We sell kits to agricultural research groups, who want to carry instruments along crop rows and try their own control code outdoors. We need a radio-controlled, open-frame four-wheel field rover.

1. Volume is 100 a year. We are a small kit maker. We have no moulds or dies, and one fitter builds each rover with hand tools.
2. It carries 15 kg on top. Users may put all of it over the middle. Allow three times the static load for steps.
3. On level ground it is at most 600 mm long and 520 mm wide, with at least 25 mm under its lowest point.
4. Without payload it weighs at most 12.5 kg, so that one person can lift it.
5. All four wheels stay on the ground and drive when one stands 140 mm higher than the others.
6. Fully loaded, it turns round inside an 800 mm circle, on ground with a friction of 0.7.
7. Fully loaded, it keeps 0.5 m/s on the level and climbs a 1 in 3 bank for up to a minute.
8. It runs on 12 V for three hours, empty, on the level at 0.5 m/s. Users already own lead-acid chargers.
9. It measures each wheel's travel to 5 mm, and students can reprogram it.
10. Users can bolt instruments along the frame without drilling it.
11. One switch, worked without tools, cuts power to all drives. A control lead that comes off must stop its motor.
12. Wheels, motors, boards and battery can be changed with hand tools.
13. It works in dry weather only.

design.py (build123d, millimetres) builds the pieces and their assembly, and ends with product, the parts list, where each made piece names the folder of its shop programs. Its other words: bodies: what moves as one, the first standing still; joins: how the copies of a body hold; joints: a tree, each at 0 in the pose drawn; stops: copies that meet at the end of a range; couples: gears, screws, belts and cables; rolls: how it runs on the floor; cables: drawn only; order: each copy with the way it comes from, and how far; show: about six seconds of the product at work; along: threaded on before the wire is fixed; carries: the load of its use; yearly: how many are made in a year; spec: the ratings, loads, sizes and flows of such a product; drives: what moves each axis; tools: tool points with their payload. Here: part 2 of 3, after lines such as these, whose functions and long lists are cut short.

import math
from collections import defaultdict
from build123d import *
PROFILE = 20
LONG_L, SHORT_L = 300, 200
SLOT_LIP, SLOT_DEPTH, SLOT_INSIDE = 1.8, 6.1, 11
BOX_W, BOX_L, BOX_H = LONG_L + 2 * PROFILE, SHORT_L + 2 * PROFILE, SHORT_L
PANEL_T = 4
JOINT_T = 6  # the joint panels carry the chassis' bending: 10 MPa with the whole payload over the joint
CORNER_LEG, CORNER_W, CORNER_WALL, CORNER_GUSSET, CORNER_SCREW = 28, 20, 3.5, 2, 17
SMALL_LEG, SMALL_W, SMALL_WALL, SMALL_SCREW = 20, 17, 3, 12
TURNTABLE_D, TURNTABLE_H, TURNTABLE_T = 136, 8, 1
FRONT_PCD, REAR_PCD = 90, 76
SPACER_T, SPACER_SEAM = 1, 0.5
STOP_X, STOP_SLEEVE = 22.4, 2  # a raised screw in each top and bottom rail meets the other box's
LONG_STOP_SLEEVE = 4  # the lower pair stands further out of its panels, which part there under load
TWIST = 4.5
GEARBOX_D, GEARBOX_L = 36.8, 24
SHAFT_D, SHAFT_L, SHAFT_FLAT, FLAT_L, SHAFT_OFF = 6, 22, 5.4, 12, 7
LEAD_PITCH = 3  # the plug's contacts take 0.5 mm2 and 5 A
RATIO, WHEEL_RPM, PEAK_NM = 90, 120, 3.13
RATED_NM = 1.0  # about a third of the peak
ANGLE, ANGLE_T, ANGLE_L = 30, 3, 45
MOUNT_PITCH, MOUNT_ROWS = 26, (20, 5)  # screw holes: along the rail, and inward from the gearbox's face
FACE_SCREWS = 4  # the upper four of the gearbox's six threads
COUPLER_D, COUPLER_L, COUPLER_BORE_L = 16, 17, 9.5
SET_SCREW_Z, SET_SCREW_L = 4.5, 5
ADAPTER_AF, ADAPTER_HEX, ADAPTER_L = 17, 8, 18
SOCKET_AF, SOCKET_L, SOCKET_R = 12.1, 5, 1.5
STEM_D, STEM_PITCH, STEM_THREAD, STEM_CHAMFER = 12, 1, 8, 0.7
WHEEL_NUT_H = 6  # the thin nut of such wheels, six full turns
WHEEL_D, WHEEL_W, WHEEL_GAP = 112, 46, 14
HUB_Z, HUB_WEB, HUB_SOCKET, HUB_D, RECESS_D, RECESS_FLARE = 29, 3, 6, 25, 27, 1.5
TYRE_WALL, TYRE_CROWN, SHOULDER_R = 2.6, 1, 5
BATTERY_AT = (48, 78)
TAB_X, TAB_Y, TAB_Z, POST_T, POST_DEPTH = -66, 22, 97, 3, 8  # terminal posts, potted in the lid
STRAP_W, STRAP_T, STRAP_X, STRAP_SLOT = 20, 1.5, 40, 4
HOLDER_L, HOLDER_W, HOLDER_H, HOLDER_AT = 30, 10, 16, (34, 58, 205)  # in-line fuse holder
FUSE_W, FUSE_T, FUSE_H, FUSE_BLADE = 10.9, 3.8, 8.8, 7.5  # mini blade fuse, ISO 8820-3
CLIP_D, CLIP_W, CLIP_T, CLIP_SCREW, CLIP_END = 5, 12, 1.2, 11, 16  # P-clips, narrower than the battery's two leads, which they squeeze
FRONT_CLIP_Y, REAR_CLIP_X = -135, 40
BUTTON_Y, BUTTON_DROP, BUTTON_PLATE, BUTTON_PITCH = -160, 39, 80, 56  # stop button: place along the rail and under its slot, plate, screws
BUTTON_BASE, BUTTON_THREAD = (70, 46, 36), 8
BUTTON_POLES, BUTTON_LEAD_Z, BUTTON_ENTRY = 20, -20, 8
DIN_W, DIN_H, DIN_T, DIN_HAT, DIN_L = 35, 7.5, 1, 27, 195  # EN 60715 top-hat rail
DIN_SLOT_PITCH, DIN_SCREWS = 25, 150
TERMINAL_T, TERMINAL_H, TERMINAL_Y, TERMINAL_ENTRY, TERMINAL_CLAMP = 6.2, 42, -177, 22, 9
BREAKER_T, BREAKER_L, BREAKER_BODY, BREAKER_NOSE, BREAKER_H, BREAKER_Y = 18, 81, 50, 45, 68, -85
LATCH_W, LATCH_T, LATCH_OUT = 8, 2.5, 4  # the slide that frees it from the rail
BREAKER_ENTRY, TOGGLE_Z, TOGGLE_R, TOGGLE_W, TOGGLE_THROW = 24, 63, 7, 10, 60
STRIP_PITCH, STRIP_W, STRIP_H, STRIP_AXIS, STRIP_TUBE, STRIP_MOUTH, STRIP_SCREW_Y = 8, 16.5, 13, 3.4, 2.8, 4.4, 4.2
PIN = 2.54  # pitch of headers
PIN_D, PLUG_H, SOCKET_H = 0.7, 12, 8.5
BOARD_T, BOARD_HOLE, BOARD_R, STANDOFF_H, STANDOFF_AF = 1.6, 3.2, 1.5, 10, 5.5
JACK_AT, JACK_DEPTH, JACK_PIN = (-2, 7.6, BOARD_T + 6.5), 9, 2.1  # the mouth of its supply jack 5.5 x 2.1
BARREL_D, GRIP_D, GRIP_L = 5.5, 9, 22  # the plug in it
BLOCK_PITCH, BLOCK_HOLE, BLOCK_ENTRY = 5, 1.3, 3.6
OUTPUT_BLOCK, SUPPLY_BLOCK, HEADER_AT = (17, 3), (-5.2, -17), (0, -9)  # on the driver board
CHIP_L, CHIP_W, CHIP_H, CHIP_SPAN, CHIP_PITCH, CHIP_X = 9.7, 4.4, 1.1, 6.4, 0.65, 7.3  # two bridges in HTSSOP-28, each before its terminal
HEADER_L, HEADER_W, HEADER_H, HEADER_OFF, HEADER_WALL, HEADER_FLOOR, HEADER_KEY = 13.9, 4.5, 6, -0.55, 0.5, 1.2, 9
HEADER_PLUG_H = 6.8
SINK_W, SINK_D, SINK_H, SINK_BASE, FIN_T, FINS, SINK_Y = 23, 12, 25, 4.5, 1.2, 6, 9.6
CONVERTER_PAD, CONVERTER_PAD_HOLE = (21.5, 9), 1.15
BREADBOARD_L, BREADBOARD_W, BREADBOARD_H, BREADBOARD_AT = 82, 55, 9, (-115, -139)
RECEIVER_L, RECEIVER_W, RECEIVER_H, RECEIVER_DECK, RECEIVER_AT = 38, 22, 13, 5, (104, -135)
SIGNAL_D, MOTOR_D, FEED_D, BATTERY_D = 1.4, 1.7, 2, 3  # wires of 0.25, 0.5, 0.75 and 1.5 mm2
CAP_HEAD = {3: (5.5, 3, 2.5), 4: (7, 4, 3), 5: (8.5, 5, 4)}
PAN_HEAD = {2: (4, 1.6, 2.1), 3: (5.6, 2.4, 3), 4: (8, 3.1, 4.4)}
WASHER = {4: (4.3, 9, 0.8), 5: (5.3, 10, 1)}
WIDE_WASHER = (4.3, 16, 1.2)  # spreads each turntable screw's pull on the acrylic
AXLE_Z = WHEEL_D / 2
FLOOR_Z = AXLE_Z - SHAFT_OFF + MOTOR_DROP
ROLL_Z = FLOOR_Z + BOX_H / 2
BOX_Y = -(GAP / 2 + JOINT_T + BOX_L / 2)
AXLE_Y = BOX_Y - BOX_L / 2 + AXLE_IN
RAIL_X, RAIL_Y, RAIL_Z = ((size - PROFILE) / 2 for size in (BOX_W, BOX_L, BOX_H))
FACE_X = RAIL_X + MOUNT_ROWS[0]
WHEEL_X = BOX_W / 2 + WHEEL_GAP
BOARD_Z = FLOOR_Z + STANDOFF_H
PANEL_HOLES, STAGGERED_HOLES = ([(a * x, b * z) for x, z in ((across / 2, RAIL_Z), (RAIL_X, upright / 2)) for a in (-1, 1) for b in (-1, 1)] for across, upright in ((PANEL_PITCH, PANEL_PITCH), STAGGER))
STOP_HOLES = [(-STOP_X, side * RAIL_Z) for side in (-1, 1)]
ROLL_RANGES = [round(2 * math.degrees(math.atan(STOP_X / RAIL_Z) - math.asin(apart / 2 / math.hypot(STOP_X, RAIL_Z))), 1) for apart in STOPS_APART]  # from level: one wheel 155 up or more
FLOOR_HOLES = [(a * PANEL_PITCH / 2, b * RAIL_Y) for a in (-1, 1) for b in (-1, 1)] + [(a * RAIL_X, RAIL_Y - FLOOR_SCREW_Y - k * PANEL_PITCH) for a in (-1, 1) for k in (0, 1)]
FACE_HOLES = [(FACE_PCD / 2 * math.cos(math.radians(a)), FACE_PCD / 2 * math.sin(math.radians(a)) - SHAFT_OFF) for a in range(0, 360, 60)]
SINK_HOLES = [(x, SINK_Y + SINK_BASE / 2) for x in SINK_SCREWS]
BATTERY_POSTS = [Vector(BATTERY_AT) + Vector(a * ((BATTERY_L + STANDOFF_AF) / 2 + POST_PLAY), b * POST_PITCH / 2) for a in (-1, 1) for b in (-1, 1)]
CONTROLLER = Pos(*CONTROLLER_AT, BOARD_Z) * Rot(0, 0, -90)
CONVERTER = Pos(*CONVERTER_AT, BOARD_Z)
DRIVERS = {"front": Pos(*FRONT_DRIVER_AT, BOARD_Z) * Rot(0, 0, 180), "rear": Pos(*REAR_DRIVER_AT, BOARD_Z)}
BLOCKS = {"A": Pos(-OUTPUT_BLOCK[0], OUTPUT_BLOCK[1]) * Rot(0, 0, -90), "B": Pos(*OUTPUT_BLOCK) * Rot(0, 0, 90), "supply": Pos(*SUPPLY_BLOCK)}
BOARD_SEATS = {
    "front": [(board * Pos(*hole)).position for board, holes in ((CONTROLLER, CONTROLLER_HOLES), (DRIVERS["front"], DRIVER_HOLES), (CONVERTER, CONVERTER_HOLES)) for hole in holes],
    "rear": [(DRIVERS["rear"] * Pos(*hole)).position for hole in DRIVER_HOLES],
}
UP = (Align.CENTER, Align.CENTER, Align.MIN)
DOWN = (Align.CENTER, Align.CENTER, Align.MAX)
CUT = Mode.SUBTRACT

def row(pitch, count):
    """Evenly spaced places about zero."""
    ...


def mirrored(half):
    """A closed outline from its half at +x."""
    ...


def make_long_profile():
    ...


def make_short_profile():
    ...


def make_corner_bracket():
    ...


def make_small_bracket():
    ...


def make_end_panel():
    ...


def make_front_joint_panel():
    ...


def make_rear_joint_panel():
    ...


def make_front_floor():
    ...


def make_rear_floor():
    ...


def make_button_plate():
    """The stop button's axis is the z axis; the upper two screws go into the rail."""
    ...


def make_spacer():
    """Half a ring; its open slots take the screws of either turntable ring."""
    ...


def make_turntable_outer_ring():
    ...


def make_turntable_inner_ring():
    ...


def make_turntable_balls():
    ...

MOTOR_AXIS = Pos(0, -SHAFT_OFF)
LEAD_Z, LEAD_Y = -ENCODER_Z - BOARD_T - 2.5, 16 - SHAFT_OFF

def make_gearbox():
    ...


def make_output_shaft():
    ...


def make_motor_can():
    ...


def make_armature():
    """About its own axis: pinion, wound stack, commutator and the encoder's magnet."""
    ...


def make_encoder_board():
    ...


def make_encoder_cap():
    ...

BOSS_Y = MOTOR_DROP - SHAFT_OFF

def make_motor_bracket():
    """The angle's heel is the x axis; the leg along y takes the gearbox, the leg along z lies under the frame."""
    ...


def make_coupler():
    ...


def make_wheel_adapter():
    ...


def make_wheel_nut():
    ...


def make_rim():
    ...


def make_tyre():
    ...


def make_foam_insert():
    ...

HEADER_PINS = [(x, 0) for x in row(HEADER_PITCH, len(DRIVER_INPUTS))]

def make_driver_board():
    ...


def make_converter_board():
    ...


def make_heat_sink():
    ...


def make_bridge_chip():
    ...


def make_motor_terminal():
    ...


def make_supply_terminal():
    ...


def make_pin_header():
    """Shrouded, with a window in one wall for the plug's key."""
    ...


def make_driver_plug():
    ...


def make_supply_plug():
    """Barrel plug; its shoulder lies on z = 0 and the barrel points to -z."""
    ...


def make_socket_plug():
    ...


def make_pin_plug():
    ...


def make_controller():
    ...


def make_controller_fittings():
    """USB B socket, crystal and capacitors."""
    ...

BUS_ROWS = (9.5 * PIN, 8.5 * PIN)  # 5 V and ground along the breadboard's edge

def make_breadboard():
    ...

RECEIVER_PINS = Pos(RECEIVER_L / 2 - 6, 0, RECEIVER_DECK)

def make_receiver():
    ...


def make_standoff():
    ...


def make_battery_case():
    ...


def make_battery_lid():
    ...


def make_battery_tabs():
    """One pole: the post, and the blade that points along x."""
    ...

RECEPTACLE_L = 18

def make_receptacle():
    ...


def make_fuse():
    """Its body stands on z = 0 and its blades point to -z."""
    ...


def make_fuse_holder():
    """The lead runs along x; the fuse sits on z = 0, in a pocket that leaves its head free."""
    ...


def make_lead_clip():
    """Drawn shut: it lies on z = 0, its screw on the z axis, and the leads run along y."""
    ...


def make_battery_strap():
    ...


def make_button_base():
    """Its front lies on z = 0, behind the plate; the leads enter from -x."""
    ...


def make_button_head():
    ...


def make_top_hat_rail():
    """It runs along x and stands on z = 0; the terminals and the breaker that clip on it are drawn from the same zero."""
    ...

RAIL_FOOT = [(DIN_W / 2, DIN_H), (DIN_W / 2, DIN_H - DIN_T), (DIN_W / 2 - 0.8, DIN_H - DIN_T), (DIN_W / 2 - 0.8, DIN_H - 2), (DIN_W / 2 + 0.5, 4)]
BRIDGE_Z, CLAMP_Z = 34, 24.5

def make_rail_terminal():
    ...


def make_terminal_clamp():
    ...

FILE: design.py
def terminal_bridge(poles):
    with BuildPart() as bridge:
        with Locations((0, 0, BRIDGE_Z)):
            Box(poles * TERMINAL_T - 1, 4, 2, align=UP)
            with GridLocations(TERMINAL_T, 0, poles, 1):
                Cylinder(1.25, BRIDGE_Z - CLAMP_Z - 1, align=DOWN)
    return bridge.part


def make_two_pole_bridge():
    return terminal_bridge(2)


def make_three_pole_bridge():
    return terminal_bridge(3)


def toggle_section(play, angles):
    with BuildSketch(Plane.YZ) as section:
        with Locations((0, TOGGLE_Z)):
            Circle(TOGGLE_R + play)
            for angle in angles:
                Rectangle(5, 15, rotation=angle, align=(Align.CENTER, Align.MIN))
    return section.sketch


def make_breaker():
    end, nose = BREAKER_L / 2, BREAKER_NOSE / 2
    with BuildPart() as breaker:
        with BuildSketch(Plane.YZ):
            Polygon(*mirrored(RAIL_FOOT + [(end, 4), (end, BREAKER_BODY), (nose, BREAKER_BODY), (nose, BREAKER_H)]), align=None)
        extrude(amount=BREAKER_T / 2, both=True)
        extrude(toggle_section(0.1, row(TOGGLE_THROW / 2, 3)), amount=TOGGLE_W / 2 + 0.1, both=True, mode=CUT)
        with Locations((0, 0, BREAKER_ENTRY)), GridLocations(0, BREAKER_L, 1, 2):
            Box(8, 12, 9, mode=CUT)
        with Locations((0, 0, BREAKER_BODY)), GridLocations(0, BREAKER_L - 18, 1, 2):  # clamp screws
            Cylinder(3.5, 8, align=DOWN, mode=CUT)
        with BuildSketch(Plane.YZ.offset(-BREAKER_T / 2)):  # rivets
            with Locations((-33, 12), (33, 12), (-17, 44), (17, 44), (17, 62)):
                Circle(1.6)
        extrude(amount=1, mode=CUT)
        with Locations((0, -end - LATCH_OUT, 4)):
            Box(LATCH_W, LATCH_OUT, LATCH_T, align=(Align.CENTER, Align.MIN, Align.MIN))
    return breaker.part


def make_breaker_toggle():
    with BuildPart() as toggle:
        extrude(toggle_section(0, [-TOGGLE_THROW / 2]), amount=TOGGLE_W / 2, both=True)
    return toggle.part


def connector_strip(poles):
    """Each way is a brass tube with two clamp screws in a nylon sleeve."""
    with BuildPart() as strip:
        Box(poles * STRIP_PITCH - 3, 5.1, 2.5, align=UP)
        with GridLocations(STRIP_PITCH, 0, poles, 1):
            Box(STRIP_PITCH - 1, STRIP_W, STRIP_AXIS + 3, align=UP)
            with GridLocations(0, 2 * STRIP_SCREW_Y, 1, 2):
                Cylinder(3.05, STRIP_H, align=UP)
                with Locations((0, 0, STRIP_H)):
                    Cylinder(2.1, 3, align=DOWN, mode=CUT)
                    Box(3.6, 0.6, 3.8, align=DOWN, mode=CUT)
            with Locations((0, 0, STRIP_AXIS)):
                Cylinder(STRIP_TUBE / 2, STRIP_W, rotation=(90, 0, 0), mode=CUT)
                with GridLocations(0, STRIP_W, 1, 2):
                    Cylinder(STRIP_MOUTH / 2, 4, rotation=(90, 0, 0), mode=CUT)
    return strip.part


def make_driver_strip():
    return connector_strip(12)


def make_encoder_strip():
    return connector_strip(8)


# ---------------------------------------------------------------- standard fasteners


def cap_screw(d, length):
    head, height, key = CAP_HEAD[d]
    with BuildPart() as screw:
        Cylinder(head / 2, height, align=UP)
        chamfer(screw.edges().group_by(Axis.Z)[-1], height / 10)
        Cylinder(d / 2, length, align=DOWN)
        chamfer(screw.edges().group_by(Axis.Z)[0], 0.12 * d)
        with BuildSketch(Plane.XY.offset(height)):
            RegularPolygon(key / 2, 6, major_radius=False)
        extrude(amount=-0.55 * height, mode=CUT)
    return screw.part


def washered_screw(d, length):
    """Cap screw with a captive washer, ISO 10644; the washer lies on z = 0."""
    _, outside, thickness = WASHER[d]
    plain = cap_screw(d, length)
    with BuildPart() as screw:
        Cylinder(outside / 2, thickness, align=UP)
        with Locations((0, 0, thickness)):
            add(plain)
    return screw.part


def pan_screw(d, length):
    head, height, recess = PAN_HEAD[d]
    with BuildPart() as screw:
        Cylinder(head / 2, height, align=UP)
        chamfer(screw.edges().group_by(Axis.Z)[-1], 0.52 * height)
        Cylinder(d / 2, length, align=DOWN)
        chamfer(screw.edges().group_by(Axis.Z)[0], 0.12 * d)
        with BuildSketch(Plane.XY.offset(height)):
            Rectangle(recess, d / 4)
            Rectangle(d / 4, recess)
        extrude(amount=-0.55 * height, mode=CUT)
    return screw.part


def make_set_screw():
    with BuildPart() as screw:
        Cylinder(2, SET_SCREW_L, align=DOWN)
        chamfer(screw.edges().group_by(Axis.Z)[0], 0.48)
        with BuildSketch():
            RegularPolygon(1, 6, major_radius=False)
        extrude(amount=-1.95, mode=CUT)
    return screw.part


def washer(bore, outside, thickness):
    with BuildPart() as ring:
        Cylinder(outside / 2, thickness, align=UP)
        Cylinder(bore / 2, thickness, align=UP, mode=CUT)
    return ring.part


# Slot nuts: 0.4 of play beside the neck and 0.55 between lips and flanks
NUT_L, NUT_END, NUT_W, NUT_B, NUT_BEVEL, NUT_NECK, NUT_RIB = 12, 4, 10, 3.4, 1.8, 5.8, 1.3
NUT_BALL_D, NUT_BALL_X = 2.5, 5.5  # the sprung ball bears on the slot's floor, and keeps the nut where it is put


def slot_nut(d):
    """The shoulders lie on z = 0 and the slot runs along x."""
    with BuildPart() as nut:
        with BuildSketch(Plane.YZ.offset(-NUT_END)):
            Polygon(*mirrored([(NUT_W / 2 - NUT_BEVEL, -NUT_B), (NUT_W / 2, NUT_BEVEL - NUT_B), (NUT_W / 2, 0), (NUT_NECK / 2, 0), (NUT_NECK / 2, NUT_RIB)]), align=None)
        extrude(amount=NUT_L)
        with Locations((NUT_BALL_X, 0, SLOT_LIP - SLOT_DEPTH + NUT_BALL_D / 2)):
            Sphere(NUT_BALL_D / 2)
        Cylinder(d / 2, 4 * NUT_B, mode=CUT)
    return nut.part


def make_slot_nut():
    return slot_nut(5)


def make_small_slot_nut():
    return slot_nut(4)


# ---------------------------------------------------------------- stance

X, Y, Z = Vector(1, 0, 0), Vector(0, 1, 0), Vector(0, 0, 1)
ROLLED = Pos(0, 0, ROLL_Z) * Rot(0, TWIST, 0) * Pos(0, 0, -ROLL_Z)
SHOULDER = ROLLED * Pos(WHEEL_X + WHEEL_W - SHOULDER_R, 0, TYRE_CROWN * 0.6 + SHOULDER_R)
PITCH = math.degrees(math.asin((SHOULDER_R - SHOULDER.position.Z) / (-2 * AXLE_Y)))
FRONT = Pos(0, AXLE_Y, AXLE_Z) * Rot(PITCH, 0, 0) * Pos(0, -AXLE_Y, -AXLE_Z)
FRAMES = {"front": FRONT, "rear": FRONT * ROLLED}
BOXES = {"front": FRONT, "rear": FRAMES["rear"] * Rot(0, 0, 180)}

PLACES, BODIES = defaultdict(list), defaultdict(list)
JOINS, JOINTS, COUPLES, DRIVES, STOPS, CABLES, ORDER = [], [], [], [], [], [], []


def point(frame, *xyz):
    return (frame * Pos(*xyz)).position


def way(frame, direction):
    return (frame * Pos(direction)).position - frame.position


def seat(at, normal, along):
    return Plane(origin=at, x_dir=along, z_dir=normal).location


def copy(piece, body, place):
    PLACES[piece].append(place)
    BODIES[body].append(name := f"{piece}-{len(PLACES[piece])}")
    return name


def put(copies, frame=None, direction=Z, travel=30):
    step = {"put": [copies] if isinstance(copies, str) else list(copies)}
    return step | {"from": way(frame, direction), "travel": travel} if frame else step


def group(name, steps):
    ORDER.append({"group": name, "steps": steps})
    return "@" + name


def with_washer(screw, ring, frame, normal=Z):
    """The washer goes on the screw before that is put in."""
    return group(f"{screw} with washer", [put(screw), put(ring, frame, -normal, 25)])


# ---------------------------------------------------------------- the two boxes


class Member:
    """One profile of a box, with the nuts that are slid into its slots before it is fitted."""

    def __init__(self, body, piece, centre, along):
        self.body, self.frame, self.along, self.nuts = body, BOXES[body], along, []
        self.name = copy(piece, body, self.frame * seat(centre, along, Y if along.X else X))
        self.loaded = group(f"{self.name} with nuts", steps := [put(self.name)])
        steps.append({"put": self.nuts, "from": way(self.frame, along), "travel": LONG_L})

    def screw(self, piece, at, normal, grip, nut="Slot nut", ball=None):
        """A screw into the slot at this point of the profile's face, and its nut, with the ball's end toward ball."""
        self.nuts.append(copy(nut, self.body, self.frame * seat(at - normal * SLOT_LIP, normal, self.along if ball is None else ball)))
        return copy(piece, self.body, self.frame * seat(at + normal * grip, normal, self.along))


class Chassis:
    """A box of twelve profiles, with three brackets in each corner."""

    def __init__(self, body):
        self.body, self.frame, self.middle = body, BOXES[body], Vector(0, BOX_Y, ROLL_Z)
        pairs = [(a, b) for a in (-1, 1) for b in (-1, 1)]
        self.posts = {(sx, sy): Member(body, "Short profile", self.node(sx, sy, 0), Z) for sx, sy in pairs}
        self.cross = {(sy, sz): Member(body, "Long profile", self.node(0, sy, sz), X) for sy, sz in pairs}
        self.sides = {(sx, sz): Member(body, "Short profile", self.node(sx, 0, sz), Y) for sx, sz in pairs}
        ends = {}
        for sy in (1, -1):
            steps = [put(self.posts[-1, sy].loaded), *(put(member.loaded, self.frame, X) for member in (self.cross[sy, -1], self.cross[sy, 1], self.posts[1, sy]))]
            for sx, sz in pairs:
                steps += self.corner(self.node(sx, sy, sz), self.cross[sy, sz], X * -sx, self.posts[sx, sy], Z * -sz)
            ends[sy] = group(f"{body} box, {'joint' if sy > 0 else 'outer'} end", steps)
        self.steps = [put(ends[1]), *(put(member.loaded, self.frame, -Y) for member in self.sides.values()), put(ends[-1], self.frame, -Y)]
        for sy in (1, -1):
            for sx, sz in pairs:
                for member, inward in ((self.posts[sx, sy], Z * -sz), (self.cross[sy, sz], X * -sx)):
                    self.steps += self.corner(self.node(sx, sy, sz), self.sides[sx, sz], Y * -sy, member, inward)

    def node(self, sx, sy, sz):
        return self.middle + Vector(sx * RAIL_X, sy * RAIL_Y, sz * RAIL_Z)

    def corner(self, node, first, a, second, b, small=False):
        """A bracket between two members that leave a node along a and b."""
        piece, screw, nut = ("Small bracket", "Small bracket screw", "Small slot nut") if small else ("Corner bracket", "Bracket screw", "Slot nut")
        reach, wall, travel = (SMALL_SCREW, SMALL_WALL, 27) if small else (CORNER_SCREW, CORNER_WALL, 45)
        corner, opening = node + (a + b) * (PROFILE / 2), (a + b).normalized()
        steps = [put(copy(piece, self.body, self.frame * seat(corner, opening, (a - b).normalized())), self.frame, opening, 15)]
        for member, along, normal in ((first, a, b), (second, b, a)):
            steps.append(put(member.screw(screw, corner + along * reach, normal, wall, nut, -along), self.frame, normal, travel))
        return steps

    def panel(self, piece, place, normal, fixings, screw="Panel screw", thickness=PANEL_T):
        """A panel and its eight screws; fixings are (member, point on its face)."""
        name = copy(piece, self.body, self.frame * place)
        screws = [member.screw(screw, at, normal, thickness) for member, at in fixings]
        return name, [put(name, self.frame, normal), put(screws, self.frame, normal, 15)]

    def end_fixings(self, sy, holes):
        face = self.middle + Y * (sy * BOX_L / 2)
        return seat(face, Y * sy, X), [(self.posts[math.copysign(1, x), sy] if abs(x) == RAIL_X else self.cross[sy, math.copysign(1, z)], face + Vector(x, 0, z)) for x, z in holes]

    def end_panel(self):
        place, fixings = self.end_fixings(-1, PANEL_HOLES)
        return self.panel("End panel", place, -Y, fixings)[1]

    def joint_panel(self, piece, holes):
        """With the two stop screws, the lower one first."""
        place, fixings = self.end_fixings(1, holes)
        steps, self.stops = self.panel(piece, place, Y, fixings, "Joint panel screw", JOINT_T)[1], []
        for (member, at), kind, raised in zip(self.end_fixings(1, STOP_HOLES)[1], ("Long stop", "Stop"), (LONG_STOP_SLEEVE, STOP_SLEEVE)):
            screw = member.screw(f"{kind} screw", at, Y, JOINT_T + raised)
            sleeve = copy(f"{kind} sleeve", self.body, self.frame * seat(at + Y * JOINT_T, Y, X))
            self.stops.append((screw, sleeve))
            steps.append(put(with_washer(screw, sleeve, self.frame, Y), self.frame, Y, 15))
        return steps

    def floor(self, piece):
        face = self.middle - Z * (BOX_H / 2)
        fixings = [(self.sides[math.copysign(1, x), -1] if abs(x) == RAIL_X else self.cross[math.copysign(1, y), -1], face + Vector(x, y, 0)) for x, y in FLOOR_HOLES]
        return self.panel(piece, Pos(face - Z * PANEL_T), -Z, fixings)


CHASSIS = {body: Chassis(body) for body in BOXES}
FLOORS, MOTORS, WHEELS, WHEEL_STEPS = {}, {}, {}, []


def wheel_drive(chassis, sx, name):
    """Bracket, gearmotor, hub and wheel at one corner."""
    # All its screws and the wheel nut are set with medium thread locker, which no join names
    body, frame, out = chassis.body, chassis.frame, X * sx
    motor = MOTORS[name] = frame * seat((sx * FACE_X, AXLE_Y, AXLE_Z), out, Y * sx)
    wheel, rotor = f"{name} wheel", f"{name} rotor"
    bracket = copy("Motor bracket", body, motor * Pos(0, BOSS_Y, ANGLE_T) * Rot(180, 0, 0))
    screws = [chassis.sides[sx, -1].screw("Motor bracket screw", Vector(sx * RAIL_X, AXLE_Y + y, FLOOR_Z), -Z, ANGLE_T, "Small slot nut") for y in row(MOUNT_PITCH, 2)]
    gearbox, can, board, cap = (copy(piece, body, motor) for piece in ("Gearbox", "Motor can", "Encoder board", "Encoder cap"))
    shaft, armature = copy("Output shaft", wheel, motor), copy("Armature", rotor, motor * MOTOR_AXIS)
    face_screws = [copy("Motor screw", body, motor * Pos(*hole, ANGLE_T)) for hole in FACE_HOLES[:FACE_SCREWS]]
    chassis.steps += [put(bracket, frame, -Z), put(screws, frame, -Z, 12), put([gearbox, can, board, cap, shaft, armature], motor, -Z), put(face_screws, motor, Z, 10)]

    tyre_at = motor * Pos(0, 0, WHEEL_X - FACE_X)
    adapter_at = tyre_at * Pos(0, 0, HUB_Z - ADAPTER_HEX)
    coupler_at = adapter_at * Pos(0, 0, SOCKET_L - COUPLER_L)
    coupler, adapter = copy("Coupler", wheel, coupler_at), copy("Wheel adapter", wheel, adapter_at)
    WHEEL_STEPS.append(put(coupler, motor))
    for side, tip in ((Y, SHAFT_FLAT - SHAFT_D / 2), (X, SHAFT_D / 2 - 0.01)):
        WHEEL_STEPS.append(put(copy("Set screw", wheel, coupler_at * seat(side * (tip + SET_SCREW_L) + Z * SET_SCREW_Z, side, Z)), motor, side, SET_SCREW_L + 1))
    rim, foam, tyre = copy("Rim", wheel, tyre_at), copy("Foam insert", wheel, tyre_at * Pos(0, 0, WHEEL_W / 2)), copy("Tyre", wheel, tyre_at)
    hub_screw, hub_washer = (copy(piece, wheel, adapter_at * Pos(0, 0, ADAPTER_L + z)) for piece, z in (("Hub screw", WASHER[4][2]), ("Hub washer", 0)))
    WHEEL_STEPS.extend([
        put(adapter, motor),
        put(with_washer(hub_screw, hub_washer, motor), motor),
        put([rim, foam, tyre], motor, Z, 60),
        put(copy("Wheel nut", wheel, tyre_at * Pos(0, 0, HUB_Z + HUB_WEB)), motor),
    ])
    WHEELS[wheel] = tyre
    JOINS.append([tyre, rim, "glue"])  # at both beads; the foam lies shut in
    axis = way(FRAMES[body], X)
    JOINTS.append({"name": wheel, "type": "hinge", "on": body, "moves": wheel, "at": motor.position, "axis": axis})
    JOINTS.append({"name": rotor, "type": "hinge", "on": body, "moves": rotor, "at": point(motor, 0, -SHAFT_OFF, -GEARBOX_L), "axis": axis})
    COUPLES.append({"follows": rotor, "drive": wheel, "ratio": RATIO, "between": [armature, shaft], "unit": True})
    # Rated at 1.8 A, peak at 5 A, where its bridge drops 0.2 V
    DRIVES.append({"joint": wheel, "by": [can, armature], "rated": RATED_NM, "peak": PEAK_NM, "speed": 6 * WHEEL_RPM, "brake": False})


for body, chassis in CHASSIS.items():
    FLOORS[body], steps = chassis.floor(f"{body.title()} floor")
    chassis.steps += steps + chassis.joint_panel(f"{body.title()} joint panel", PANEL_HOLES if body == "front" else STAGGERED_HOLES)
    for side, sx in (("left", -1), ("right", 1)):
        wheel_drive(chassis, sx if body == "front" else -sx, f"{body} {side}")

# ---------------------------------------------------------------- electrics in the boxes

front, rear = CHASSIS["front"], CHASSIS["rear"]
REAR = FRAMES["rear"]
HEADER_PLUG = Pos(*HEADER_AT, BOARD_T + HEADER_FLOOR)


def plug_in(piece, body, places, socket, travel=30):
    plugs = [copy(piece, body, place) for place in places]
    JOINS.extend([plug, socket, "press"] for plug in plugs)  # held by their contact springs
    return [put(plug, place, Z, travel) for plug, place in zip(plugs, places)]


def motor_driver(body):
    at = FRAMES[body] * DRIVERS[body]
    top = at * Pos(0, 0, BOARD_T)
    board, sink = copy("Driver board", body, at), copy("Heat sink", body, top * Pos(0, SINK_Y))
    parts = [copy("Supply terminal" if name == "supply" else "Motor terminal", body, top * place) for name, place in BLOCKS.items()]
    parts += [copy("Bridge chip", body, top * Pos(side * CHIP_X, OUTPUT_BLOCK[1])) for side in (-1, 1)]
    parts.append(header := copy("Pin header", body, top * Pos(*HEADER_AT)))
    JOINS.extend([part, board, "solder"] for part in parts)
    feet = [copy("Sink screw", body, at * seat((*hole, 0), -Z, X)) for hole in SINK_HOLES]
    steps = [put(board), put(parts, at), put(sink, at), put(feet, at, -Z, 8)]
    return group(f"{body} driver", steps), plug_in("Driver plug", body, [at * HEADER_PLUG], header)


controller = [copy(piece, "front", FRONT * CONTROLLER) for piece in ("Controller", "Controller fittings")]
JOINS.append([*controller, "solder"])
for body, chassis in CHASSIS.items():
    frame = FRAMES[body]
    feet = BOARD_SEATS[body] + (BATTERY_POSTS if body == "rear" else [])
    standoffs, under, over = ([copy(piece, body, frame * seat((s.X, s.Y, z), normal, X)) for s in seats] for piece, seats, z, normal in
                              (("Standoff", feet, FLOOR_Z, Z), ("Standoff screw", feet, FLOOR_Z - PANEL_T, -Z), ("Board screw", BOARD_SEATS[body], BOARD_Z + BOARD_T, Z)))
    driver, plugs = motor_driver(body)
    boards = [driver] if body == "rear" else [driver, controller, copy("Converter board", body, FRONT * CONVERTER)]
    chassis.steps += [put(standoffs, frame), put(under, frame, -Z, 12), *(put(board, frame) for board in boards), put(over, frame), *plugs]

# The stop button hangs from a top rail on the rear box's side, above the wheel and clear of the battery's way out.
hanger = Vector(-BOX_W / 2, BUTTON_Y, ROLL_Z + RAIL_Z)
BUTTON = rear.frame * seat(hanger - Z * BUTTON_DROP, -X, -Y)
button_plate = copy("Button plate", "rear", BUTTON)
button = [copy(piece, "rear", BUTTON) for piece in ("Button base", "Button head")]
button_screws = [copy("Joint panel screw", "rear", BUTTON * Pos(x, 0, JOINT_T)) for x in row(BUTTON_PITCH, 2)]
hanger_screws = [rear.sides[-1, 1].screw("Joint panel screw", hanger + Y * x, -X, JOINT_T) for x in row(BUTTON_PITCH, 2)]
on_plate = group("stop button on its plate", [put(button_plate), put(button, BUTTON, -Z, 60), put(button_screws, BUTTON, Z, 15)])
rear.steps += [put(on_plate, BUTTON, Z, 60), put(hanger_screws, BUTTON, Z, 15)]

# Two-way plugs on the controller: middle in pitches, and turn
CONTROLLER_PLUGS = {"D3 D2": (22.5, 20, 0), "D9 D8": (15.9, 20, 0), "D11 D10": (13.9, 20, 0), "D18 D19": (31.5, 20, 0), "D20 D21": (33.5, 20, 0),
                    "D22 D23": (37.5, 19, 0), "D24 D25": (37.5, 18, 0), "D26 D27": (37.5, 17, 0), "D28 D29": (37.5, 16, 0), "D50 D51": (37.5, 5, 0), "D52 D53": (37.5, 4, 0)}
CONTROLLER_PLUGS = {pins: FRONT * CONTROLLER * Pos(x * PIN, y * PIN, BOARD_T + SOCKET_H) * Rot(0, 0, turn) for pins, (x, y, turn) in CONTROLLER_PLUGS.items()}
SUPPLY_PLUG = FRONT * CONTROLLER * Location(JACK_AT, (0, -90, 0))
BREADBOARD = FRONT * Pos(*BREADBOARD_AT, FLOOR_Z) * Rot(0, 0, -90)
RECEIVER = FRONT * Pos(*RECEIVER_AT, FLOOR_Z) * Rot(0, 0, 90)
RECEIVER_PLUGS = {"supply": RECEIVER * RECEIVER_PINS * Pos(PIN / 2, 1.5 * PIN), "signals": RECEIVER * RECEIVER_PINS * Pos(-PIN, -PIN) * Rot(0, 0, 90)}
breadboard, receiver = copy("Breadboard", "front", BREADBOARD), copy("Receiver", "front", RECEIVER)
JOINS += [[breadboard, FLOORS["front"], "glue"], [receiver, FLOORS["front"], "glue"]]  # by adhesive pads
front.steps += [put([breadboard, receiver], FRONT), *plug_in("Pin plug", "front", CONTROLLER_PLUGS.values(), controller[0]), *plug_in("Socket plug", "front", RECEIVER_PLUGS.values(), receiver)]
front.steps += plug_in("Supply plug", "front", [SUPPLY_PLUG], controller[0], JACK_DEPTH + 1)

# The middle rail on the left carries the top-hat rail, seven terminals and the breaker.
middle = Member("front", "Short profile", front.node(-1, 0, 0), Y)
corners = [front.corner(front.node(-1, sy, 0), middle, Y * -sy, front.posts[-1, sy], Z * sz, small=True) for sy in (-1, 1) for sz in (-1, 1)]
# Its brackets are screwed to it first, while a straight driver reaches them.
bracketed = group("middle rail with brackets", [put(middle.loaded), *(step for *on_middle, _ in corners for step in on_middle)])
front.steps += [put(bracketed, FRONT, -X), *(on_post for *_, on_post in corners)]


def on_rail(y):
    return FRONT * seat((-LONG_L / 2, y, ROLL_Z), X, Y)


rail = copy("Top-hat rail", "front", on_rail(BOX_Y))
front.steps.append(put(rail, FRONT, X))
for y in row(DIN_SCREWS, 2):
    screw = middle.screw("Rail screw", Vector(-LONG_L / 2, BOX_Y + y, ROLL_Z), X, DIN_T + WASHER[4][2], "Small slot nut")
    front.steps.append(put(with_washer(screw, copy("Rail washer", "front", on_rail(BOX_Y + y) * Pos(0, 0, DIN_T)), FRONT, X), FRONT, X))
BREAKER = on_rail(BREAKER_Y)
breaker, toggle = copy("Breaker", "front", BREAKER), copy("Breaker toggle", "toggle", BREAKER)
JOINS.append([breaker, rail, "clamp"])
JOINTS.append({"name": "breaker", "type": "hinge", "on": "front", "moves": "toggle", "at": point(BREAKER, 0, 0, TOGGLE_Z), "axis": way(BREAKER, X), "range": [0, TOGGLE_THROW], "holds_by": [breaker, toggle]})
STOPS += [{"joint": "breaker", "at": angle, "between": [toggle, breaker]} for angle in (0, TOGGLE_THROW)]
front.steps.append(put([breaker, toggle], FRONT, -Y, 190))

RAILS = {"5 V": ("Red terminal", (0, 1)), "ground": ("Black terminal", (2, 3, 4)), "12 V": ("Red terminal", (5, 6))}
TERMINALS = [on_rail(TERMINAL_Y + k * TERMINAL_T) for k in range(7)]
for piece, poles in reversed(RAILS.values()):
    bridge = copy("Two-pole bridge" if len(poles) == 2 else "Three-pole bridge", "front", TERMINALS[poles[0]] * Pos((len(poles) - 1) * TERMINAL_T / 2, 0))
    for k in reversed(poles):
        terminal = copy(piece, "front", TERMINALS[k])
        JOINS += [[terminal, rail, "clamp"], [bridge, terminal, "press"]]  # the bridge plugs into spring contacts
        front.steps.append(put([terminal, copy(piece + " clamp", "front", TERMINALS[k])], FRONT, -Y, 125))
    front.steps.append(put(bridge, FRONT, X, 20))

# ---------------------------------------------------------------- roll joint, battery and end panels

JOINT = {body: frame * seat((0, 0, ROLL_Z), Y, X) for body, frame in FRAMES.items()}
# It swings freely, like a balance: a hump turns it by lifting one wheel, and with it the rover, off the level.
# Its travel ends where two stop screws meet: the upper pair one way, the lower pair the other.
ROLL_ENDS = [ROLL_RANGES[0] - TWIST, -ROLL_RANGES[1] - TWIST]
JOINTS.insert(0, {"name": "body roll", "type": "hinge", "on": "front", "moves": "rear", "at": JOINT["front"].position, "axis": way(FRONT, Y), "range": sorted(ROLL_ENDS),
                  "holds_by": "load", "lifted": True})
(_, low_sleeve), (top_screw, _) = front.stops
STOPS += [{"joint": "body roll", "at": angle, "between": [screw, met]} for angle, (screw, _), met in zip(ROLL_ENDS, rear.stops, (low_sleeve, top_screw))]
turntable = [copy("Turntable outer ring", "front", JOINT["front"]), copy("Turntable balls", "front", JOINT["front"]), copy("Turntable inner ring", "rear", JOINT["rear"])]
spacers, ring_steps = {}, {}
for body, pcd in (("front", FRONT_PCD), ("rear", REAR_PCD)):
    face = BOXES[body] * seat((0, -TURNTABLE_H / 2, ROLL_Z), -Y, X)
    spacers[body] = [copy("Spacer", body, face * Rot(0, 0, turn)) for turn in (0, 180)]
    holes = [face * hole * Pos(0, 0, SPACER_T + JOINT_T) for hole in PolarLocations(pcd / 2, 4, 45).local_locations]
    screws = [with_washer(copy("Turntable screw", body, hole * Pos(0, 0, WIDE_WASHER[2])), copy("Turntable washer", body, hole), face) for hole in holes]
    ring_steps[body] = [put(screw, face, Z, 15) for screw in screws]

BATTERY = REAR * Pos(*BATTERY_AT, FLOOR_Z)
TABS = {"plus": BATTERY * Pos(TAB_X, -TAB_Y, TAB_Z), "minus": BATTERY * Pos(TAB_X, TAB_Y, TAB_Z)}
case, lid = (copy(piece, "rear", BATTERY) for piece in ("Battery case", "Battery lid"))
tabs, receptacles = ([copy(piece, "rear", place) for place in TABS.values()] for piece in ("Battery tabs", "Receptacle"))
strap = copy("Battery strap", "rear", BATTERY * Pos(STRAP_X - BATTERY_AT[0], 0))
# The terminal posts are potted in the lid; the strap is drawn tight through the floor and closed by hook and loop
JOINS += [[strap, case, "tie"], [strap, FLOORS["rear"], "tie"]]
for tab, receptacle in zip(tabs, receptacles):
    JOINS += [[tab, lid, "glue"], [receptacle, tab, "press"]]

# The fuse holder is moulded onto the plus lead, and hangs in it between the battery and the stop button.
HOLDER = REAR * seat(HOLDER_AT, Y, Z)
holder, fuse = copy("Fuse holder", "rear", HOLDER), copy("Fuse", "rear", HOLDER)
JOINS.append([fuse, holder, "press"])

# A clip on each box grips both battery leads, so that the roll joint bends only the loop between them.
CLIPS, clip_steps = {}, []
for member, at, normal, along in ((rear.cross[1, 1], Vector(CLIP_SCREW - REAR_CLIP_X, BOX_Y + SHORT_L / 2, ROLL_Z + RAIL_Z), -Y, X), (middle, Vector(-BOX_W / 2, FRONT_CLIP_Y + CLIP_SCREW, ROLL_Z), -X, Y)):
    place = CLIPS[member.body] = member.frame * seat(at, normal, along)
    screw = member.screw("Clip screw", at, normal, 2 * CLIP_T + WASHER[4][2], "Small slot nut")
    clip_steps += [put(copy("Lead clip", member.body, place), place), put(with_washer(screw, copy("Clip washer", member.body, place * Pos(0, 0, 2 * CLIP_T)), place), place, Z, 15)]

DRIVER_STRIP = FRONT * Pos(8, -155, 190) * Rot(0, 0, -44) * Rot(0, 26, 0) * Rot(60, 0, 0)
ENCODER_STRIP = FRONT * Pos(18, -193, 91) * Rot(0, 0, 20) * Rot(0, 16, 0) * Rot(25, 0, 0)
strips = [copy("Encoder strip", "front", ENCODER_STRIP), copy("Driver strip", "front", DRIVER_STRIP)]

end_panels = [step for chassis in CHASSIS.values() for step in chassis.end_panel()]
boxes = {body: group(f"{body} box", chassis.steps) for body, chassis in CHASSIS.items()}
ORDER += [
    put(boxes["front"]), put(spacers["front"], FRONT, Y), put(turntable, FRONT, Y), *ring_steps["front"],
    put(spacers["rear"], FRONT, Y), put(boxes["rear"], FRONT, Y, 60), *ring_steps["rear"],
    *WHEEL_STEPS,
    put([case, lid, *tabs], REAR, Z, 210), {"put": [strap], "in_place": "tied"}, put(receptacles, REAR, X, 10),
    put(holder, REAR, Z, 100), put(fuse, HOLDER), *clip_steps,
    *(put(strip, FRONT, Z, 200) for strip in strips),
    *end_panels,
]

# ---------------------------------------------------------------- wiring
# Battery 12 V 7 Ah -> fuse 15 A beside its plus tab -> stop button -> breaker 10 A, the main switch -> 12 V terminals; 1.5 mm2. Either switch stops all drives.
# 12 V rail, 10 A: front and rear driver (3.6 A each rated, 10 A stalled, 0.75 mm2), controller's jack and converter (0.1 A each, 0.5 mm2).
# 5 V rail, 1 A from the converter: four encoders (10 mA each) and the receiver (30 mA); that and the front right encoder by the breadboard.
# Ground: the three black terminals, common to all. A clamp takes one wire, or two of one size in a twin ferrule.
# Motors: bridges A and B of the driver in their own box, 0.5 mm2. Each bridge has 0.04 ohm and limits the current to 5 A; EN low shorts the motor, which brakes it. No holding brakes, no fans.
# With 15 kg a motor takes 0.7 A on the level, 3.3 A in a skid turn or up a 1:2 bank, and 5 A stalled, when its bridge loses 1.4 W.
# The breaker bears a turn or a bank (11 to 13 A) for minutes, and opens if all four motors stay stalled.
# At 0.5 m/s on the level the battery gives 1.6 A and lasts 3.2 hours empty, or 2.4 A and 2 hours with 15 kg.
# Front driver: SLEEP_A D27, EN_A D10, PH_A D26, SLEEP_B D29, PH_B D28, EN_B D11. Rear: D25, D9, D24, D23, D22, D8. All by the 12-pole strip.
# A bridge sleeps unless its SLEEP line is driven high, so a reset or a pulled plug stops its motor.
# Encoders A, B: front left D18, D52; front right D19, D50; rear left D20, D53; rear right D21, D51. All by the 8-pole strip.
# Receiver: channels 1 and 2 to D2 and D3.

RED, BLACK, WHITE, YELLOW, GREEN, BLUE = "#d0404a plastic", "black plastic", "white plastic", "#e0c84a plastic", "#2f8f7a plastic", "#3050a0 plastic"


def port(body, place, at, outward, straight=4):
    """Where a wire ends, the way in which it leaves there, and how far it runs straight."""
    return body, point(place, *at), way(place, outward), straight


def via(body, *points, aside=(0, 0, 0)):
    return [(body, point(FRAMES[body], *(Vector(p) + Vector(aside))), None) for p in points]


def wire(colour, d, start, route, end):
    """It leaves and enters its terminals straight, and follows the route between them."""
    straight = lambda terminal, sense: (terminal[0], terminal[1] + terminal[2] * terminal[3], terminal[2] * sense)
    stations = [start[:3], straight(start, 1), *route, straight(end, -1), (*end[:2], -end[2])]
    through = []
    for k, (body, at, heading) in enumerate(stations):
        if heading is None:
            heading = ((at - stations[k - 1][1]).normalized() + (stations[k + 1][1] - at).normalized()).normalized()
        through.append([body, at, heading])
    CABLES.append({"d": d, "finish": colour, "through": through})


def terminal(k, side, lane=0):
    return port("front", TERMINALS[k], (0, side * TERMINAL_CLAMP, TERMINAL_ENTRY + 2.2 * lane), Y * side, 8)


def breaker_port(side):
    return port("front", BREAKER, (0, side * (BREAKER_L / 2 - 6), BREAKER_ENTRY), Y * side, 7)


def block(body, name, pole):
    x = row(BLOCK_PITCH, 3 if name == "supply" else 2)[pole]
    return port(body, FRAMES[body] * DRIVERS[body] * BLOCKS[name], (x, 0, BOARD_T + BLOCK_ENTRY), -Y)


def plug_port(body, place, pin):
    return port(body, place, (row(PIN, 2)[pin], 0, PLUG_H), Z)


def driver_input(body, k):
    return port(body, FRAMES[body] * DRIVERS[body] * HEADER_PLUG, (*HEADER_PINS[k], HEADER_PLUG_H), Z)


def supply_plug(side):
    return port("front", SUPPLY_PLUG, (0, side * MOTOR_D / 2, GRIP_L), Z)


def holder_port(side):
    return port("rear", HOLDER, (side * HOLDER_L / 2, 0, -FUSE_BLADE), X * side)


def button_port(side):
    return port("rear", BUTTON, (BUTTON_ENTRY - BUTTON_BASE[0] / 2, side * BUTTON_POLES / 2, BUTTON_LEAD_Z), -X, 12)


def through_clip(body, side, heading):
    """Straight through a P-clip, up or down."""
    centre, along = point(CLIPS[body], side * BATTERY_D / 2 - CLIP_SCREW, 0, CLIP_D / 2 + CLIP_T), way(FRAMES[body], heading)
    return [(body, centre + along * (k * CLIP_W), along) for k in (-1, 1)]


def controller_pin(name):
    return next(plug_port("front", place, pins.split().index(name)) for pins, place in CONTROLLER_PLUGS.items() if name in pins.split())


def converter_pad(sx, sy):
    return port("front", FRONT * CONVERTER, (sx * CONVERTER_PAD[0], sy * CONVERTER_PAD[1], BOARD_T), Z)


def bus(line, hole):
    return port("front", BREADBOARD, (hole * PIN, BUS_ROWS[line], BREADBOARD_H), Z)


def motor_lead(name, k):
    """Pins of the motor's plug: 0 and 1 motor, 2 ground, 3 5 V, 4 and 5 channels A and B."""
    return port(name.split()[0], MOTORS[name], (row(LEAD_PITCH, 6)[k], LEAD_Y, LEAD_Z), Y)


def strip_pole(place, poles, k, side):
    return port("front", place, (row(STRIP_PITCH, poles)[k], side * 0.5, STRIP_AXIS), Y * side, STRIP_W / 2 + 2)


def lanes(k, count, across, pitch=1.8):
    return Vector(across).normalized() * row(pitch, count)[k]


def through_bearing(x, z):
    return via("front", (x, -30, z)) + via("rear", (x, 30, z))

# Battery, fuse, breaker and 12 V rail
wire(RED, BATTERY_D, port("rear", TABS["plus"], (RECEPTACLE_L, 0, 0), X), via("rear", (26, 53, 172)), holder_port(-1))
wire(RED, BATTERY_D, holder_port(1), via("rear", (75, 42, 242), (126, 46, 236), (144, 85, 231)), button_port(1))
wire(RED, BATTERY_D, button_port(-1), via("rear", (143, 84, 214), (125, 40, 216), (78, 36, 220)) + through_clip("rear", -1, Z) + via("rear", (16, 30, 287)) + via("front", (-62, 20, 291), (-140, -8, 292), (-177, -92, 276), (-180, -128, 225))
     + through_clip("front", 1, -Z) + via("front", (-168, -116, 120), (-143, -93, 102)), breaker_port(-1))
wire(BLACK, BATTERY_D, port("rear", TABS["minus"], (RECEPTACLE_L, 0, 0), X), via("rear", (26, 94, 182), (28, 66, 226)) + through_clip("rear", 1, Z) + via("rear", (16, 35, 285))
     + via("front", (-62, 25, 290), (-143, -3, 294), (-180, -92, 279), (-186, -140, 222)) + through_clip("front", -1, -Z) + via("front", (-170, -150, 126), (-146, -158, 116)), terminal(3, -1))
wire(RED, BATTERY_D, breaker_port(1), via("front", (-127, -112, 236)), terminal(6, 1))
wire(RED, FEED_D, terminal(5, 1), via("front", (-122, -128, 250), (-85, -55, 288)) + via("rear", (-70, 50, 284), (-80, 66, 200), (-85, 66, 110)), block("rear", "supply", 0))
wire(BLACK, FEED_D, terminal(4, 1, -1), via("front", (-108, -130, 232), (-76, -55, 284)) + via("rear", (-62, 50, 281), (-72, 66, 200), (-80, 66, 110)), block("rear", "supply", 1))
wire(RED, FEED_D, terminal(6, -1), via("front", (-100, -120, 132), (-40, -80, 130), (15, -66, 108)), block("front", "supply", 0))
wire(BLACK, FEED_D, terminal(4, 1, 1), via("front", (-95, -148, 205), (-40, -112, 186), (6, -72, 125)), block("front", "supply", 1))
wire(RED, MOTOR_D, terminal(5, -1, 1), via("front", (-105, -125, 124), (-88, -70, 116), (-80, -46, 103)), supply_plug(1))
wire(BLACK, MOTOR_D, terminal(4, -1, 1), via("front", (-106, -130, 127), (-91, -70, 118), (-82, -44, 104)), supply_plug(-1))
wire(RED, MOTOR_D, terminal(5, -1, -1), via("front", (-133, -112, 114)), converter_pad(-1, -1))
wire(BLACK, MOTOR_D, terminal(4, -1, -1), via("front", (-138, -105, 118)), converter_pad(-1, 1))

# 5 V rail
wire(RED, SIGNAL_D, converter_pad(1, -1), via("front", (-105, -125, 116)), terminal(1, -1, 1))
wire(BLACK, SIGNAL_D, converter_pad(1, 1), via("front", (-96, -85, 112), (-112, -135, 122)), terminal(2, -1, 1))
wire(RED, SIGNAL_D, terminal(1, -1, -1), via("front", (-112, -165, 118)), bus(0, 7))
wire(BLACK, SIGNAL_D, terminal(3, 1), via("front", (-104, -160, 200), (-90, -156, 160)), bus(1, 5))
for line, colour in enumerate((RED, BLACK)):
    wire(colour, SIGNAL_D, bus(line, -8 + line), via("front", (-70, -108, 128), (10, -140, 118), (85, -130, 112), aside=(0, 0, 2 * line)), plug_port("front", RECEIVER_PLUGS["supply"], line))
for pin, name in enumerate(("D2", "D3")):
    wire(WHITE, SIGNAL_D, plug_port("front", RECEIVER_PLUGS["signals"], pin), via("front", (80, -138, 110), (30, -146, 108), (-15, -140, 124), aside=(0, 0, 2 * pin)), controller_pin(name))
CABLES.append({"d": 1.1, "finish": BLACK, "through": [["front", *port("front", RECEIVER, (-RECEIVER_L / 2, 0, 8), -X)[1:3]], ["front", point(FRONT, 108, -180, 120), way(FRONT, Z)]]})  # aerial

# Encoder supplies
wire(BLUE, SIGNAL_D, terminal(0, -1, -1), via("front", (-125, -196, 115)), motor_lead("front left", 3))
wire(BLACK, SIGNAL_D, terminal(2, -1, -1), via("front", (-128, -188, 118)), motor_lead("front left", 2))
for line, colour in enumerate((RED, BLACK)):
    wire(colour, SIGNAL_D, bus(line, 11 + line), via("front", (-72, -192, 124), (10, -166, 128), (88, -170, 123), (122, -185, 118), aside=(0, 2 * line, 2 * line)), motor_lead("front right", 3 - line))
wire(RED, SIGNAL_D, terminal(0, 1), via("front", (-126, -140, 245), (-88, -58, 286)) + via("rear", (-82, 50, 284), (-110, 110, 210), (-118, 195, 120)), motor_lead("rear left", 3))
wire(BLACK, SIGNAL_D, terminal(2, 1, -1), via("front", (-114, -138, 238), (-81, -55, 284)) + via("rear", (-76, 50, 282), (-106, 108, 208), (-116, 192, 120)), motor_lead("rear left", 2))
for k, (colour, start) in enumerate(((RED, terminal(1, 1, 1)), (BLACK, terminal(2, 1, 1)))):
    wire(colour, SIGNAL_D, start, via("front", (-98, -132, 212), (-64, -88, 214), aside=(0, 0, 2 * k)) + through_bearing(-18, 184 + 2 * k) + via("rear", (-42, 55, 184), (-46, 110, 165), (30, 160, 140), (108, 200, 120), aside=(0, 0, 2 * k)), motor_lead("rear right", 3 - k))

# Motors
for k, colour in enumerate((RED, BLACK)):
    aside = (0, -2 * k, 0)
    wire(colour, MOTOR_D, motor_lead("front left", k), via("front", (-108, -204, 104), (-60, -204, 100), (-22, -186, 94), (-22, -125, 88), aside=aside), block("front", "B", k))
    wire(colour, MOTOR_D, motor_lead("front right", k), via("front", (128, -188, 110), (110, -168, 124), (70, -130, 100), aside=aside), block("front", "A", k))
    wire(colour, MOTOR_D, motor_lead("rear left", k), via("rear", (-122, 185, 108), (-122, 130, 92), aside=aside), block("rear", "A", k))
    wire(colour, MOTOR_D, motor_lead("rear right", k), via("rear", (95, 195, 105), (0, 160, 90), (-36, 122, 87), aside=aside), block("rear", "B", k))

# Encoder signals: to the 8-pole strip, and on to the controller
ENCODER_ROUTES = {
    "front left": via("front", (-108, -208, 110), (-70, -212, 96), (-30, -224, 98)),
    "rear left": via("rear", (-115, 190, 125), (-112, 110, 225), (-105, 48, 284)) + via("front", (-116, -48, 292), (-104, -92, 256), (-70, -115, 208), (-76, -150, 145), (-55, -205, 112), (-12, -226, 102)),
    "rear right": via("rear", (105, 195, 125), (10, 150, 195), (-42, 105, 245), (-38, 50, 282)) + via("front", (32, -45, 292), (42, -85, 258), (22, -104, 200), (26, -132, 150)),
    "front right": via("front", (105, -212, 108), (70, -214, 96)),
}
ENCODER_PINS = {"front left": ("D18", "D52"), "rear left": ("D20", "D53"), "rear right": ("D21", "D51"), "front right": ("D19", "D50")}
for n, (name, route) in enumerate(ENCODER_ROUTES.items()):
    for k, colour in enumerate((YELLOW, WHITE)):
        pole, side = 2 * n + k, 1 if name == "rear right" else -1
        beside = [(body, at + Vector(2.5, 0, 1) * k, None) for body, at, _ in route]
        wire(colour, SIGNAL_D, motor_lead(name, 4 + k), beside, strip_pole(ENCODER_STRIP, 8, pole, side))
        if side > 0:
            onward = via("front", (22, -219, 96), (-8, -214, 122), (-34 - 30 * k, -186, 130), aside=(4 * k, 0, 2 * k))
        else:
            onward = via("front", (3 * pole, -164, 130), (2 * pole - 14, -158, 160 + pole), (-26 - 6 * k, -160, 166 + pole), (-38 - 24 * k, -164, 140))
        wire(YELLOW if n % 2 or not k else WHITE, SIGNAL_D, strip_pole(ENCODER_STRIP, 8, pole, -side), onward, controller_pin(ENCODER_PINS[name][k]))

# Driver signals: from the controller to the 12-pole strip, and on to the drivers
DRIVER_PINS = ["D25", "D9", "D24", "D23", "D22", "D8", "D27", "D10", "D26", "D29", "D28", "D11"]  # in the order of the inputs; rear, then front
for pole, name in enumerate(DRIVER_PINS):
    k = pole % 6
    wire((WHITE, YELLOW, BLACK)[pole % 3], SIGNAL_D, controller_pin(name), via("front", (-28 + pole, -140 - 2 * pole, 142)), strip_pole(DRIVER_STRIP, 12, pole, -1))
    if pole < 3:
        route = via("front", (2, -118, 230), (10, -75, 212), aside=lanes(k, 3, X)) + through_bearing(8 + 2 * k, 186) + via("rear", (-24, 38, 176), (-54, 58, 150), aside=lanes(k, 3, Y))
    elif pole < 6:
        route = via("front", (45, -128, 216), (100, -100, 226), (120, -76, 256), (108, -42, 286), aside=lanes(k - 3, 3, X)) + via("rear", (62, 34, 286), (12, 50, 262), (-40, 46, 225), (-62, 84, 150), aside=lanes(k - 3, 3, Y))
    else:
        route = via("front", (68, -165, 215), (100, -165, 200), (113, -158, 168), (104, -135, 128), (60, -100, 120), (22, -92, 126), aside=lanes(k, 6, (1, 2, 0)))
    wire(GREEN, SIGNAL_D, strip_pole(DRIVER_STRIP, 12, pole, 1), route, driver_input("rear" if pole < 6 else "front", k))

if __name__ == "__main__":

    def copies(piece, shape):
        return [shape.moved(place) for place in PLACES[piece]]

    assembly = Compound(children=[
        *copies("Long profile", make_long_profile()),  # Long profile
        *copies("Short profile", make_short_profile()),  # Short profile
        *copies("Corner bracket", make_corner_bracket()),  # Corner bracket
        *copies("End panel", make_end_panel()),  # End panel
        *copies("Front joint panel", make_front_joint_panel()),  # Front joint panel
        *copies("Rear joint panel", make_rear_joint_panel()),  # Rear joint panel
        *copies("Front floor", make_front_floor()),  # Front floor
        *copies("Rear floor", make_rear_floor()),  # Rear floor
        *copies("Spacer", make_spacer()),  # Spacer
        *copies("Button plate", make_button_plate()),  # Button plate
        *copies("Motor bracket", make_motor_bracket()),  # Motor bracket
        *copies("Coupler", make_coupler()),  # Coupler
        *copies("Wheel adapter", make_wheel_adapter()),  # Wheel adapter
        *copies("Wheel nut", make_wheel_nut()),  # Wheel nut
        *copies("Rim", make_rim()),  # Rim
        *copies("Tyre", make_tyre()),  # Tyre
        *copies("Foam insert", make_foam_insert()),  # Foam insert
        *copies("Driver board", make_driver_board()),  # Driver board
        *copies("Converter board", make_converter_board()),  # Converter board
        *copies("Heat sink", make_heat_sink()),  # Heat sink
        *copies("Turntable outer ring", make_turntable_outer_ring()),  # Turntable outer ring
        *copies("Turntable inner ring", make_turntable_inner_ring()),  # Turntable inner ring
        *copies("Turntable balls", make_turntable_balls()),  # Turntable balls
        *copies("Gearbox", make_gearbox()),  # Gearbox
        *copies("Output shaft", make_output_shaft()),  # Output shaft
        *copies("Motor can", make_motor_can()),  # Motor can
        *copies("Armature", make_armature()),  # Armature
        *copies("Encoder board", make_encoder_board()),  # Encoder board
        *copies("Encoder cap", make_encoder_cap()),  # Encoder cap
        *copies("Small bracket", make_small_bracket()),  # Small bracket
        *copies("Battery case", make_battery_case()),  # Battery case
        *copies("Battery lid", make_battery_lid()),  # Battery lid
        *copies("Battery tabs", make_battery_tabs()),  # Battery tabs
        *copies("Receptacle", make_receptacle()),  # Receptacle
        *copies("Battery strap", make_battery_strap()),  # Battery strap
        *copies("Fuse holder", make_fuse_holder()),  # Fuse holder
        *copies("Fuse", make_fuse()),  # Fuse
        *copies("Lead clip", make_lead_clip()),  # Lead clip
        *copies("Button base", make_button_base()),  # Button base
        *copies("Button head", make_button_head()),  # Button head
        *copies("Top-hat rail", make_top_hat_rail()),  # Top-hat rail
        *copies("Breaker", make_breaker()),  # Breaker
        *copies("Breaker toggle", make_breaker_toggle()),  # Breaker toggle
        *copies("Red terminal", make_rail_terminal()),  # Red terminal
        *copies("Red terminal clamp", make_terminal_clamp()),  # Red terminal clamp
        *copies("Black terminal", make_rail_terminal()),  # Black terminal
        *copies("Black terminal clamp", make_terminal_clamp()),  # Black terminal clamp
        *copies("Two-pole bridge", make_two_pole_bridge()),  # Two-pole bridge
        *copies("Three-pole bridge", make_three_pole_bridge()),  # Three-pole bridge
        *copies("Driver strip", make_driver_strip()),  # Driver strip
        *copies("Encoder strip", make_encoder_strip()),  # Encoder strip
        *copies("Controller", make_controller()),  # Controller
        *copies("Controller fittings", make_controller_fittings()),  # Controller fittings
        *copies("Breadboard", make_breadboard()),  # Breadboard
        *copies("Receiver", make_receiver()),  # Receiver
        *copies("Bridge chip", make_bridge_chip()),  # Bridge chip
        *copies("Motor terminal", make_motor_terminal()),  # Motor terminal
        *copies("Supply terminal", make_supply_terminal()),  # Supply terminal
        *copies("Pin header", make_pin_header()),  # Pin header
        *copies("Driver plug", make_driver_plug()),  # Driver plug
        *copies("Supply plug", make_supply_plug()),  # Supply plug
        *copies("Socket plug", make_socket_plug()),  # Socket plug
        *copies("Pin plug", make_pin_plug()),  # Pin plug
        *copies("Standoff", make_standoff()),  # Standoff
        *copies("Slot nut", make_slot_nut()),  # Slot nut
        *copies("Small slot nut", make_small_slot_nut()),  # Small slot nut
        *copies("Bracket screw", washered_screw(5, 10)),  # Bracket screw
        *copies("Panel screw", washered_screw(5, 10)),  # Panel screw
        *copies("Joint panel screw", washered_screw(5, 12)),  # Joint panel screw
        *copies("Stop screw", cap_screw(5, 12)),  # Stop screw
        *copies("Stop sleeve", washer(*WASHER[5][:2], STOP_SLEEVE)),  # Stop sleeve
        *copies("Long stop screw", cap_screw(5, 14)),  # Long stop screw
        *copies("Long stop sleeve", washer(*WASHER[5][:2], LONG_STOP_SLEEVE)),  # Long stop sleeve
        *copies("Small bracket screw", cap_screw(4, 8)),  # Small bracket screw
        *copies("Rail screw", cap_screw(4, 6)),  # Rail screw
        *copies("Rail washer", washer(*WASHER[4])),  # Rail washer
        *copies("Clip screw", cap_screw(4, 8)),  # Clip screw
        *copies("Clip washer", washer(*WASHER[4])),  # Clip washer
        *copies("Turntable screw", cap_screw(4, 12)),  # Turntable screw
        *copies("Turntable washer", washer(*WIDE_WASHER)),  # Turntable washer
        *copies("Motor bracket screw", pan_screw(4, 8)),  # Motor bracket screw
        *copies("Motor screw", pan_screw(3, 6)),  # Motor screw
        *copies("Set screw", make_set_screw()),  # Set screw
        *copies("Hub screw", cap_screw(4, 20)),  # Hub screw
        *copies("Hub washer", washer(*WASHER[4])),  # Hub washer
        *copies("Standoff screw", pan_screw(3, 8)),  # Standoff screw
        *copies("Board screw", pan_screw(3, 6)),  # Board screw
        *copies("Sink screw", pan_screw(2, 6)),  # Sink screw
    ])


def made(folder, material, finish, **more):
    return {"folder": folder, "material": material, "finish": finish, **more}


def bought(name, material, finish, grams, **more):
    return {"bought": name, "material": material, "finish": finish, "grams": grams, **more}


def plated(name):
    return {"bought": name, "finish": "zinc steel"}


def thread(d, pitch, start, end, male=False):
    return {"male": male, "d": d, "pitch": pitch, "from": list(start), "to": list(end)}


def washered(length, grams):
    return bought(f"socket cap screw M5 x {length} with captive washer, ISO 10644", "steel", "zinc steel", grams, threads=[thread(5, 0.8, (0, 0, 0), (0, 0, WASHER[5][2] - length), male=True)])


def sprung_nut(d, pitch, grams):
    return bought(f"T-slot nut for profile 20, slot 6, M{d}, slide-in with sprung ball, steel", "mild steel", "zinc steel", grams, threads=[thread(d, pitch, (0, 0, NUT_RIB), (0, 0, -NUT_B))])


def ring_threads(pcd, side):
    return [thread(4, 0.7, hole.position + Z * (side * TURNTABLE_H / 2), hole.position) for hole in PolarLocations(pcd / 2, 4, 45).local_locations]


GEARMOTOR = "motor with 37 mm spur gearbox 90:1, 12 V, 120 rpm, 3.13 N m at 5 A, Hall encoder 64 counts, keyed plug 3 mm pitch"
MODEL_WHEEL = "wheel of a 1:8 model buggy, 112 x 46, 17 mm hexagon, tyre glued on, with foam insert"
TURNTABLE = "ball bearing turntable 136 x 8, pressed steel, tapped M4"
LEAD_BATTERY = "sealed lead-acid battery 12 V 7 Ah"
MEGA = "microcontroller board Arduino Mega 2560, 7 to 12 V 1 W"
MCB = "circuit breaker switch, 1 pole, 10 A, 48 V DC, with spring clip for top-hat rail"
STOP_BUTTON = "latching stop button, turn to release, 1 pole, breaks 30 A at 24 V DC, screw clamps, tapped M5 for fitting from behind"
RAIL_TERMINAL = "feed-through terminal 2.5 mm2 24 A with spring clip for top-hat rail, "
STRIP = "screw connector strip, {} ways, 2.5 mm2, 24 A"
LIME, SILVER = "#c4dc14 plastic", "aluminium"
WHEEL_TURN = 360 / (math.pi * WHEEL_D)  # degrees of a wheel for each mm of travel

product = {
    "name": "Articulated field rover",
    "yearly": 100,
    "pieces": {
        "Long profile": made("long_profile", "aluminium 6063-T6", SILVER),
        "Short profile": made("short_profile", "aluminium 6063-T6", SILVER),
        "Corner bracket": bought("corner bracket 28 x 28 x 20 for profile 20, die-cast", "aluminium A380", SILVER, 12),
        "End panel": made("end_panel", "acrylic", "clear"),
        "Front joint panel": made("front_joint_panel", "acrylic", "clear"),
        "Rear joint panel": made("rear_joint_panel", "acrylic", "clear"),
        "Front floor": made("front_floor", "acrylic", "clear"),
        "Rear floor": made("rear_floor", "acrylic", "clear"),
        "Spacer": made("spacer", "acrylic", "clear"),
        "Button plate": made("button_plate", "acrylic", "clear"),
        "Motor bracket": made("motor_bracket", "aluminium 6061-T6", SILVER),
        "Coupler": made("coupler", "brass C360", "brass"),
        "Wheel adapter": made("wheel_adapter", "aluminium 6061-T6", "black anodised aluminium", threads=[thread(STEM_D, STEM_PITCH, (0, 0, ADAPTER_L), (0, 0, ADAPTER_L - STEM_THREAD), male=True)]),
        "Wheel nut": made("wheel_nut", "aluminium 6061-T6", "black anodised aluminium", threads=[thread(STEM_D, STEM_PITCH, (0, 0, 0), (0, 0, WHEEL_NUT_H))]),
        "Rim": bought(MODEL_WHEEL, "PA6", LIME, 41),
        "Tyre": bought(MODEL_WHEEL, "rubber NR", "black rubber", 69),
        "Foam insert": bought(MODEL_WHEEL, "foam", "grey foam", 6),
        "Driver board": made("driver_board", "FR4", "red plastic"),
        "Converter board": made("converter_board", "FR4", "blue plastic"),
        "Heat sink": made("heat_sink", "aluminium 6063-T6", "black anodised aluminium"),
